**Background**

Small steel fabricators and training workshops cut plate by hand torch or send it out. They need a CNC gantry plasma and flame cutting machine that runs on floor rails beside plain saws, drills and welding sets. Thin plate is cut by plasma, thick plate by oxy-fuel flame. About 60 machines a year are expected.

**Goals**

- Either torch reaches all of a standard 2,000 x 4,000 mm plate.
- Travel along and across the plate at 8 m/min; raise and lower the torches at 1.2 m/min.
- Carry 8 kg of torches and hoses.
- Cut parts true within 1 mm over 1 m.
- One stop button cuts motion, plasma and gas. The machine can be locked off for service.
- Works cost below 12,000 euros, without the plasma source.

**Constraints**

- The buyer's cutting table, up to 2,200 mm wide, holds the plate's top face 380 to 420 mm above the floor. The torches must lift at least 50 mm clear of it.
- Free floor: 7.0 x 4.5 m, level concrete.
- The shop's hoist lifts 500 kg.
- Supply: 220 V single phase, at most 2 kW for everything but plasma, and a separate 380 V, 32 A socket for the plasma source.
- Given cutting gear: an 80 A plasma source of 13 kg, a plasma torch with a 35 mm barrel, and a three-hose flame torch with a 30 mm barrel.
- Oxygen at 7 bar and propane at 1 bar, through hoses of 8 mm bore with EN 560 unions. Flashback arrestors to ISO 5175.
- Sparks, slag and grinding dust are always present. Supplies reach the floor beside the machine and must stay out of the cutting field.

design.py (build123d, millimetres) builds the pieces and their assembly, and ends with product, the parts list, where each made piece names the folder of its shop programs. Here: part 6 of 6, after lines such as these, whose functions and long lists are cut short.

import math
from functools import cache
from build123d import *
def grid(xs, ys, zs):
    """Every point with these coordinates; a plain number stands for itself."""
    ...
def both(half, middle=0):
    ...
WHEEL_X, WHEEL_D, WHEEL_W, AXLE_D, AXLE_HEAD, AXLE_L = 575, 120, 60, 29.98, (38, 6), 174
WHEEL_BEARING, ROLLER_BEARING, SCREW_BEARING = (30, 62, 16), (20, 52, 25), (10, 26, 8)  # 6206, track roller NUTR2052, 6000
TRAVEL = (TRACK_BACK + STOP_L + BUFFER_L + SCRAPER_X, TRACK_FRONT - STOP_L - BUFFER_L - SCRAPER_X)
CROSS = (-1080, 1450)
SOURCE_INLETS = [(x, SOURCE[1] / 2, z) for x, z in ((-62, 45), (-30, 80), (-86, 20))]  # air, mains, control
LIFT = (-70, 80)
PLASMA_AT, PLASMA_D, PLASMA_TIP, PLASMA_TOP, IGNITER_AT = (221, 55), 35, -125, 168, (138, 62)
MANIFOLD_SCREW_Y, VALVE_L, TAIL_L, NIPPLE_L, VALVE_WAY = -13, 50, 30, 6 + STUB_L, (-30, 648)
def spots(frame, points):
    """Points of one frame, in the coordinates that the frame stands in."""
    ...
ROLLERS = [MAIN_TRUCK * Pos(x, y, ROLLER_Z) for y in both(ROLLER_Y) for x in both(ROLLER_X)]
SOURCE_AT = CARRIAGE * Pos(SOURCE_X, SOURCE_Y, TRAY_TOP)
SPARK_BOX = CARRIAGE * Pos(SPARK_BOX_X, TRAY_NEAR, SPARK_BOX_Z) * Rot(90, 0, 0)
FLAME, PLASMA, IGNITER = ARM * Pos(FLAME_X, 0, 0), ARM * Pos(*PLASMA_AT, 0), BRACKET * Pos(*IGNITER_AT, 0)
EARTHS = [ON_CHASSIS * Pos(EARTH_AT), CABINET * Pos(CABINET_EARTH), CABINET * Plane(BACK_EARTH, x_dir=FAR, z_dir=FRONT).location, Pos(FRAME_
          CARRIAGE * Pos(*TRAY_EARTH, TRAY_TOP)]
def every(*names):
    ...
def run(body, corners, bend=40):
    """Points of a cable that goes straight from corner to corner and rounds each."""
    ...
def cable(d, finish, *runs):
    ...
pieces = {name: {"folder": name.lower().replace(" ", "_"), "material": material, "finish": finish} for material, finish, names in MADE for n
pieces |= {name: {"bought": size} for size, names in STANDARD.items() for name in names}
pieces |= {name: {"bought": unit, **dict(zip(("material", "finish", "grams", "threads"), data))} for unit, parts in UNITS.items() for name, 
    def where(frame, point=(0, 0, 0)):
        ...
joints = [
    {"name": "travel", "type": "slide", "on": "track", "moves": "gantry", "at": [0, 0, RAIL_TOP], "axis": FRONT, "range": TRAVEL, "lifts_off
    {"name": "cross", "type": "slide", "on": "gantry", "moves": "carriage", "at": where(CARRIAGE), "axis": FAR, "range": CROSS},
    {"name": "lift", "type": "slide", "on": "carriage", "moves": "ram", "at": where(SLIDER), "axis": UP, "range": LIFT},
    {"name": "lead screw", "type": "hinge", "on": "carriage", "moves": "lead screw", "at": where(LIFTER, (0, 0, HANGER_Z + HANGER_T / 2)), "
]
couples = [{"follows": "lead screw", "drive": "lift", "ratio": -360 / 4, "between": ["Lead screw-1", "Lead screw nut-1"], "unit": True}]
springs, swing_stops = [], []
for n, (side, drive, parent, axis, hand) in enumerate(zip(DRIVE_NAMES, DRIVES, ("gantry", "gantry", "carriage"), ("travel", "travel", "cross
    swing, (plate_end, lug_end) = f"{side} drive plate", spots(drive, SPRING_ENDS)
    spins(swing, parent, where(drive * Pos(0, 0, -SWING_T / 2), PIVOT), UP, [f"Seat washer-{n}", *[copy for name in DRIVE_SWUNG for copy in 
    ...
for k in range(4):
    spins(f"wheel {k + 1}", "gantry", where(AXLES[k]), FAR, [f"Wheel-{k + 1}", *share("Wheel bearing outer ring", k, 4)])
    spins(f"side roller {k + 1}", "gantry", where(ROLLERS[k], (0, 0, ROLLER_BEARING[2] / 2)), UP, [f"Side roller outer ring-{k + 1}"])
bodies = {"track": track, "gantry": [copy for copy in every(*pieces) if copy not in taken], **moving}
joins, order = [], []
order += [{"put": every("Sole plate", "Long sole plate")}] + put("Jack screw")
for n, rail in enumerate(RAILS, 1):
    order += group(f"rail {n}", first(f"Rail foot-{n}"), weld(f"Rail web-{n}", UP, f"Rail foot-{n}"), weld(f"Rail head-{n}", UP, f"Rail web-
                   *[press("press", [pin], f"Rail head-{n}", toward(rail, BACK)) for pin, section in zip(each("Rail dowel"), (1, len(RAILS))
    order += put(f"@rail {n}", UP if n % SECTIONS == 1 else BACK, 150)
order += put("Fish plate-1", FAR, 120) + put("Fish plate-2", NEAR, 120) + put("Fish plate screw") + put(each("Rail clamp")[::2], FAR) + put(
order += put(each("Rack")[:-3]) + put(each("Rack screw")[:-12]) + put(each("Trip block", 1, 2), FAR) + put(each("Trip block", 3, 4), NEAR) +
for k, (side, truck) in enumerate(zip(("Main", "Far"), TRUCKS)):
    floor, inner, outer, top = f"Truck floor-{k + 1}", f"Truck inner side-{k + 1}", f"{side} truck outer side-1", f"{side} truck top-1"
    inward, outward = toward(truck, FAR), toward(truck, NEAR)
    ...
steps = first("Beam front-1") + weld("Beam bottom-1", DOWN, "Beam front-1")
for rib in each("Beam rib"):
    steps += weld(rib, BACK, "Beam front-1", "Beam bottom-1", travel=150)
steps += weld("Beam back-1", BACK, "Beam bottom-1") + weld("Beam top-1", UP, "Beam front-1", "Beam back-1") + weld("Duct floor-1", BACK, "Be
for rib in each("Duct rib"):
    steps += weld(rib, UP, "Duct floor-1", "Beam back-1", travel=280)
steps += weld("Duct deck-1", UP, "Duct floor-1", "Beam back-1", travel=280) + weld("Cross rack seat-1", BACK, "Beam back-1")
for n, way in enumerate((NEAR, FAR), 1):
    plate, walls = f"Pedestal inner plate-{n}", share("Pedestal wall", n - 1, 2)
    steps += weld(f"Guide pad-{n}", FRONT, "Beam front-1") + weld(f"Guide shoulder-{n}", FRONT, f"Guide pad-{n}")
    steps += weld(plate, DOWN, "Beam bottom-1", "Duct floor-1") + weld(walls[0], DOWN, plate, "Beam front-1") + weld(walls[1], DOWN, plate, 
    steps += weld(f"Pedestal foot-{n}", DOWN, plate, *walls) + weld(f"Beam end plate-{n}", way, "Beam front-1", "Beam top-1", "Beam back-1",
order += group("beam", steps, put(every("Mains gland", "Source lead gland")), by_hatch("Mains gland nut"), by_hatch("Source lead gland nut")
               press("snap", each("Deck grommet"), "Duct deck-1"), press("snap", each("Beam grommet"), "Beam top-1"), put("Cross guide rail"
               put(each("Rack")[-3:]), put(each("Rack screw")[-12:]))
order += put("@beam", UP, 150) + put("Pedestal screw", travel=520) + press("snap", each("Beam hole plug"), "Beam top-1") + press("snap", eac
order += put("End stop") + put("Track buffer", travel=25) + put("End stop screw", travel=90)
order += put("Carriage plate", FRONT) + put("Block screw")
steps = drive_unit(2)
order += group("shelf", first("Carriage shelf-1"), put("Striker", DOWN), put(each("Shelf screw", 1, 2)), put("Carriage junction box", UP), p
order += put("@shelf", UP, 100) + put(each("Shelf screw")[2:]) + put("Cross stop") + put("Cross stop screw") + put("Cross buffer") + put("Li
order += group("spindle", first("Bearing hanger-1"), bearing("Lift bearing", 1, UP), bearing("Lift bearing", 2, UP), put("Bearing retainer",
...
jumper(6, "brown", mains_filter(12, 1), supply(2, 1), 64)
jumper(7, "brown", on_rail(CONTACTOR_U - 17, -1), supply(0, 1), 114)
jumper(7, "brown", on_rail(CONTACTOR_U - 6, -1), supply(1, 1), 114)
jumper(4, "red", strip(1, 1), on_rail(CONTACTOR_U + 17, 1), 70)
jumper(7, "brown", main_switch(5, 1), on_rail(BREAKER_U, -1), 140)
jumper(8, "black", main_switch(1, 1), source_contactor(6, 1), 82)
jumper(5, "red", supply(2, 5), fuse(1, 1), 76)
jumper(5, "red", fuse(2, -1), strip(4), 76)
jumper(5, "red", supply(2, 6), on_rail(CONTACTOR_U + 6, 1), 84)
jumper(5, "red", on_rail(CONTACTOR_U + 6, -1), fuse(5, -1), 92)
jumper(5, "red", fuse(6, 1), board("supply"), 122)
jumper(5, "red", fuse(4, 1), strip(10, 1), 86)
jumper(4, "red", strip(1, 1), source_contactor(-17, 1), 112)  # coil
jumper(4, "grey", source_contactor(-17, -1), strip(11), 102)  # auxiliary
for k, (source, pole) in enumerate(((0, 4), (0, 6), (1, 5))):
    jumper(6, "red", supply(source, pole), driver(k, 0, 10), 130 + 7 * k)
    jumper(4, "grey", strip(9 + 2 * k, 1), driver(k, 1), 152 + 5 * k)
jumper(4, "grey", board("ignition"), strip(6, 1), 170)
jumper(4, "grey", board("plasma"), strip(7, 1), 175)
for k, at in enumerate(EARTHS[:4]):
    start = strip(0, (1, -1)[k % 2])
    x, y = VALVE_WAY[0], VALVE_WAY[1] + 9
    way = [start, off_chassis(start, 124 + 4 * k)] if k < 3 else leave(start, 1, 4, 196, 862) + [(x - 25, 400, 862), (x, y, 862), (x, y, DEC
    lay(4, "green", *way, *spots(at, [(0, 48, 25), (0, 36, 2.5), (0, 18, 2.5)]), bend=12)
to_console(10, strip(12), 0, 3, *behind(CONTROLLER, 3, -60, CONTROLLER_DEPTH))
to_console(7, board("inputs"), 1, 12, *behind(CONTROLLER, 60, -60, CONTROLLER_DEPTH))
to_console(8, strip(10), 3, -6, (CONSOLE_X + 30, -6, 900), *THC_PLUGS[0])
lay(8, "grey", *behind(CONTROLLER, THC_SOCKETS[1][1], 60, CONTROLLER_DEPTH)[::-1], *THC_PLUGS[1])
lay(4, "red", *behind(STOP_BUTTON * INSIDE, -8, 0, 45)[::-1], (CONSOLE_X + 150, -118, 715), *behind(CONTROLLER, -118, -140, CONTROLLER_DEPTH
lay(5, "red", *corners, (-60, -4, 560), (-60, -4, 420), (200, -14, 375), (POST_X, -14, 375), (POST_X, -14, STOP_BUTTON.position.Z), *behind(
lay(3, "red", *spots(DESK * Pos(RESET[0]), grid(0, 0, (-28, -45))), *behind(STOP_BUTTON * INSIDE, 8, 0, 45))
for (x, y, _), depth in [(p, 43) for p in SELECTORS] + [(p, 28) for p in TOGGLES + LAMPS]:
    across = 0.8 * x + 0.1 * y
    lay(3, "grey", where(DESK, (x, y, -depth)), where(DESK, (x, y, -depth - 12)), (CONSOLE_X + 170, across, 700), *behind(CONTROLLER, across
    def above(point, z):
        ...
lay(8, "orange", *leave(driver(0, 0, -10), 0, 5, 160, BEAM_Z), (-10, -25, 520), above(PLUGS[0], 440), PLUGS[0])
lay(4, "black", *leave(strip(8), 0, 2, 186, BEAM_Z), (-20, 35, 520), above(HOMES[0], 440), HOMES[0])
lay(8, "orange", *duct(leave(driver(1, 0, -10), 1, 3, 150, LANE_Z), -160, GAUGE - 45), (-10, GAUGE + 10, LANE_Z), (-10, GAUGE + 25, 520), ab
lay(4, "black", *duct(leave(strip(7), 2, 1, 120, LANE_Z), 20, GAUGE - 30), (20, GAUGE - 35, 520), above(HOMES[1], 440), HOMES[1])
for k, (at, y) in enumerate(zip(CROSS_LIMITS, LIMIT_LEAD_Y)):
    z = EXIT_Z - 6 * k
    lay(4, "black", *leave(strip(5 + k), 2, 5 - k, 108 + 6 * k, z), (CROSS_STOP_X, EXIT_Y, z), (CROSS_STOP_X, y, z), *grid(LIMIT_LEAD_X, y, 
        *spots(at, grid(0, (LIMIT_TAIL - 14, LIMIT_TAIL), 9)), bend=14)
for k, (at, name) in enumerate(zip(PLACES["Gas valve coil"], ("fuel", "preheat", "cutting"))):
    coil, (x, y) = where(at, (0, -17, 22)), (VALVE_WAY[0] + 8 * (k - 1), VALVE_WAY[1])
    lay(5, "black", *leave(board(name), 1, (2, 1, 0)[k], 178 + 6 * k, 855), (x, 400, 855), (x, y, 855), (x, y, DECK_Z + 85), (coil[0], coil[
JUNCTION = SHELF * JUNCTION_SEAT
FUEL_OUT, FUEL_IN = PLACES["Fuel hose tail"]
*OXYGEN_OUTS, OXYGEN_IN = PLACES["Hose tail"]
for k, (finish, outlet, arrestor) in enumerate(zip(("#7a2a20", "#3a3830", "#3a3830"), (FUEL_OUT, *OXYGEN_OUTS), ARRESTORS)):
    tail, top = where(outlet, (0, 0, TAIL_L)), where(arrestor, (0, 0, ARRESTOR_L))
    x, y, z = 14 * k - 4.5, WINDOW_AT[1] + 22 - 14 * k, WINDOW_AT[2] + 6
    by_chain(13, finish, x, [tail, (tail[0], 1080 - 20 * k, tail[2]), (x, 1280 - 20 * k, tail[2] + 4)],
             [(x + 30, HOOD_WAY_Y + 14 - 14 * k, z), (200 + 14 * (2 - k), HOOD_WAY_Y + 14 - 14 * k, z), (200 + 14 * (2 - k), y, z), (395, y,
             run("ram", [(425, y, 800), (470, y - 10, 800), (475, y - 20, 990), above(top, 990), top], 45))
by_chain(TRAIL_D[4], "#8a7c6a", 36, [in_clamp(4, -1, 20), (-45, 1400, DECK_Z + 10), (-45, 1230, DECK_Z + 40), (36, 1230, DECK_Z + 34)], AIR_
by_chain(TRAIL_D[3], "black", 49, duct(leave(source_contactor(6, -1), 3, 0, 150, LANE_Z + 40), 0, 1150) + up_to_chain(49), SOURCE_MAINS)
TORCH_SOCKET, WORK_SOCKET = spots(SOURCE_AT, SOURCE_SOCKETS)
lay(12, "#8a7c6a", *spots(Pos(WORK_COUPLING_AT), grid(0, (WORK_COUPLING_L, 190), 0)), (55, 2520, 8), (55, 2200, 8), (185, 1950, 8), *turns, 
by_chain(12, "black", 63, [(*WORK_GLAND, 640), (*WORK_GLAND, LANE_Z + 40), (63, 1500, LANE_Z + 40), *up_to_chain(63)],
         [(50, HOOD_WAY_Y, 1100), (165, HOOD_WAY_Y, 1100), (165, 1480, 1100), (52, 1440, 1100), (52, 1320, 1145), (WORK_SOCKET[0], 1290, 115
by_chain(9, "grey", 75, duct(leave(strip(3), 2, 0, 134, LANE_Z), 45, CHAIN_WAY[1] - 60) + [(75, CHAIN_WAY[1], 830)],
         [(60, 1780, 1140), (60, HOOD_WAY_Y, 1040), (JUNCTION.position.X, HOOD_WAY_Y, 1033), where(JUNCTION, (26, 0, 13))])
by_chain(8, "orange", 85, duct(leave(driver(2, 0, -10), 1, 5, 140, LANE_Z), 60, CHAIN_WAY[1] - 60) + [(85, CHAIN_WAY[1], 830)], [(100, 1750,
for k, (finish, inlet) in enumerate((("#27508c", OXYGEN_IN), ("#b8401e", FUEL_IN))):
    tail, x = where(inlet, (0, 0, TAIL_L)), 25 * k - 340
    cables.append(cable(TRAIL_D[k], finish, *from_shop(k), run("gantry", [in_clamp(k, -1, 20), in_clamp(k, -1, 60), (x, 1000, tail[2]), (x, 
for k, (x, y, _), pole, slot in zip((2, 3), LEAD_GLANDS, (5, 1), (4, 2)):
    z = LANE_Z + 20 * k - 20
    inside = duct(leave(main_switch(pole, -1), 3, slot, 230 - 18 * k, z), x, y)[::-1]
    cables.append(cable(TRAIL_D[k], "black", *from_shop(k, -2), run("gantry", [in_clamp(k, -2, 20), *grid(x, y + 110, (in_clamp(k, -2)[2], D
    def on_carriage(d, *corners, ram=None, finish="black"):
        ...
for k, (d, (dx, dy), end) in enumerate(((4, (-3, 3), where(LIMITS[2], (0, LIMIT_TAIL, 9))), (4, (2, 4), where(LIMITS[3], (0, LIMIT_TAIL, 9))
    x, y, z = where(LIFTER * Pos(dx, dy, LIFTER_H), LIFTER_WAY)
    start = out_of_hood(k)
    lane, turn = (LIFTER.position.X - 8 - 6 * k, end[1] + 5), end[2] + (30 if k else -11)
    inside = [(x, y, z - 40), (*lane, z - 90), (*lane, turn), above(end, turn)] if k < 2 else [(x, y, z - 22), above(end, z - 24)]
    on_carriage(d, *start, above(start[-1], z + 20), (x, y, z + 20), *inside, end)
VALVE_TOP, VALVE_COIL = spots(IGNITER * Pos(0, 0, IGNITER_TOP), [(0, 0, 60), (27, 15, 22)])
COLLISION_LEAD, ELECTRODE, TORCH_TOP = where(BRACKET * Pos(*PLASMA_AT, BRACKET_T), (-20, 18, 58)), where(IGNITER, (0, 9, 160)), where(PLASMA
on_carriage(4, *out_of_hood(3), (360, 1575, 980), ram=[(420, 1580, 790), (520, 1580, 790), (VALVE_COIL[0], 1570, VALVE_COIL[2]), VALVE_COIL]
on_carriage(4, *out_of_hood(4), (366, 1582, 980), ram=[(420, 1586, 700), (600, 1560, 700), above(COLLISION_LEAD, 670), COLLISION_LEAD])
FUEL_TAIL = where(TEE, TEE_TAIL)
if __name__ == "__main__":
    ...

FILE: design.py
    cables.append(cable(9, "#6a5a40", run("ram", [FUEL_TAIL, (FUEL_TAIL[0], 1535, FUEL_TAIL[2]), (495, 1520, 985), above(VALVE_TOP, 985), VALVE_TOP], 30)))  # pilot gas
    SPARK_IN, SPARK_OUT = spots(SPARK_BOX, grid(both(26), 0, 13))
    on_carriage(5, where(JUNCTION, (-26, 0, 13)), (JUNCTION.position.X, 1450, 1033), (60, 1420, 1060), (60, SPARK_IN[1], 1120), (200, SPARK_IN[1], SPARK_IN[2]), SPARK_IN, finish="grey")
    on_carriage(5, SPARK_OUT, (350, SPARK_OUT[1], SPARK_OUT[2]), (400, 1380, 1142), (464, 1440, 1142), (464, 1500, 1100), (464, 1500, 980), ram=[(470, 1505, 760), (470, 1505, 690), (520, 1545, 700), (ELECTRODE[0], 1545, ELECTRODE[2]), ELECTRODE], finish="grey")
    on_carriage(4, *spots(SOURCE_AT * Pos(SOURCE_INLETS[1]), grid(18, (0, 110), 0)), *spots(EARTHS[4], [(0, 48, 25), (0, 36, 2.5), (0, 18, 2.5)]), finish="green")
    SOURCE_PORT = where(SOURCE_AT, SOURCE_INLETS[2])
    on_carriage(5, where(JUNCTION, (26, 12, 13)), (JUNCTION.position.X - 12, 1711, 1045), (115, 1711, 1045), (115, 1711, 1150), (115, 1795, 1150), (SOURCE_PORT[0], 1795, 1150), SOURCE_PORT)
    on_carriage(18, TORCH_SOCKET, (TORCH_SOCKET[0], 1300, TORCH_SOCKET[2] + 6), (350, 1310, 1200), (420, 1440, 1175), (420, 1506, 1150), (420, 1506, 960),
                ram=[(450, 1525, 640), (490, 1545, 660), (540, 1550, 765), above(TORCH_TOP, 765), TORCH_TOP], finish="#2c2c26")

    def move(seconds, steady=False, **axes):
        if "travel" in axes:
            for k, roller in enumerate(ROLLERS, 1):
                axes[f"wheel {k}"] = math.degrees(2 * axes["travel"] / WHEEL_D)
                axes[f"side roller {k}"] = math.degrees(2 * axes["travel"] / math.copysign(ROLLER_BEARING[1], -roller.position.Y))
        return {"move": axes, "seconds": seconds, "steady": steady}

    product = {
        "name": "CNC gantry plasma and flame cutting machine",
        "yearly": 60,
        "pieces": pieces,
        "bodies": bodies,
        "joins": joins,
        "joints": joints,
        "couples": couples,
        "stops": [{"joint": "travel", "at": TRAVEL[1], "between": ["Main scraper-1", "Track buffer-1"]}, {"joint": "travel", "at": TRAVEL[0], "between": ["Main scraper-2", "Track buffer-2"]},
                  {"joint": "cross", "at": CROSS[0], "between": ["Striker-1", "Cross buffer-1"]}, {"joint": "cross", "at": CROSS[1], "between": ["Striker-1", "Cross buffer-2"]},
                  {"joint": "lift", "at": LIFT[0], "between": ["Slider-1", "Ram wiper bush-1"]}, {"joint": "lift", "at": LIFT[1], "between": ["Slider-1", "Bearing hanger-1"]}, *swing_stops],
        "springs": springs,
        # At 8 m/min a stepper makes 637 rpm and gives 2.7 of its 8.5 N m, 4.2 when slow: 25 and 40 N m on a pinion of radius 20.
        # The lift motor's 0.6 N m gives 330 N through a screw of lead 4 at 35 %; the height controller's 2 A allow 0.9 N m, or 500 N.
        "drives": [{"joint": "travel", "by": ["Stepper motor stator-1", "Stepper motor rotor-1"], "rated": 1250, "peak": 2000, "speed": 134},
                   {"joint": "travel", "by": ["Stepper motor stator-2", "Stepper motor rotor-2"], "rated": 1250, "peak": 2000, "speed": 134},
                   {"joint": "cross", "by": ["Stepper motor stator-3", "Stepper motor rotor-3"], "rated": 1250, "peak": 2000, "speed": 134},
                   {"joint": "lift", "by": ["Lift motor-1", "Lift motor shaft-1"], "rated": 330, "peak": 500, "speed": 20}],
        "tools": [{"on": "Plasma shield cup-1", "at": where(PLASMA, (0, 0, PLASMA_TIP)), "payload_kg": 8}],
        "cables": cables,
        "order": order,
        "show": [move(0.5, lift=LIFT[1]), move(1, travel=-900, cross=-800), move(0.6, lift=-60), move(1, True, cross=0), move(0.6, True, travel=-400), move(0.4, True, travel=-150, cross=-250),
                 move(0.7, True, cross=-800), move(0.8, True, travel=-900), move(0.4, lift=0), move(1, travel=0, cross=0)],
        "stands": False,
        "mounted": every("Sole plate", "Long sole plate"),
        "spec": {"grams": 1300000, "volts": 220, "watts": 2000,
                 "flows": [{"of": gas, "bar": bar, "in": where(inlet, (0, 0, TAIL_L - 2)), "out": where(outlet, (0, 0, TAIL_L - 2)), "bore": 5}
                           for gas, bar, inlet, outlet in [("propane", 1, FUEL_IN, FUEL_OUT), *[("oxygen", 7, OXYGEN_IN, out) for out in OXYGEN_OUTS]]]},
    }
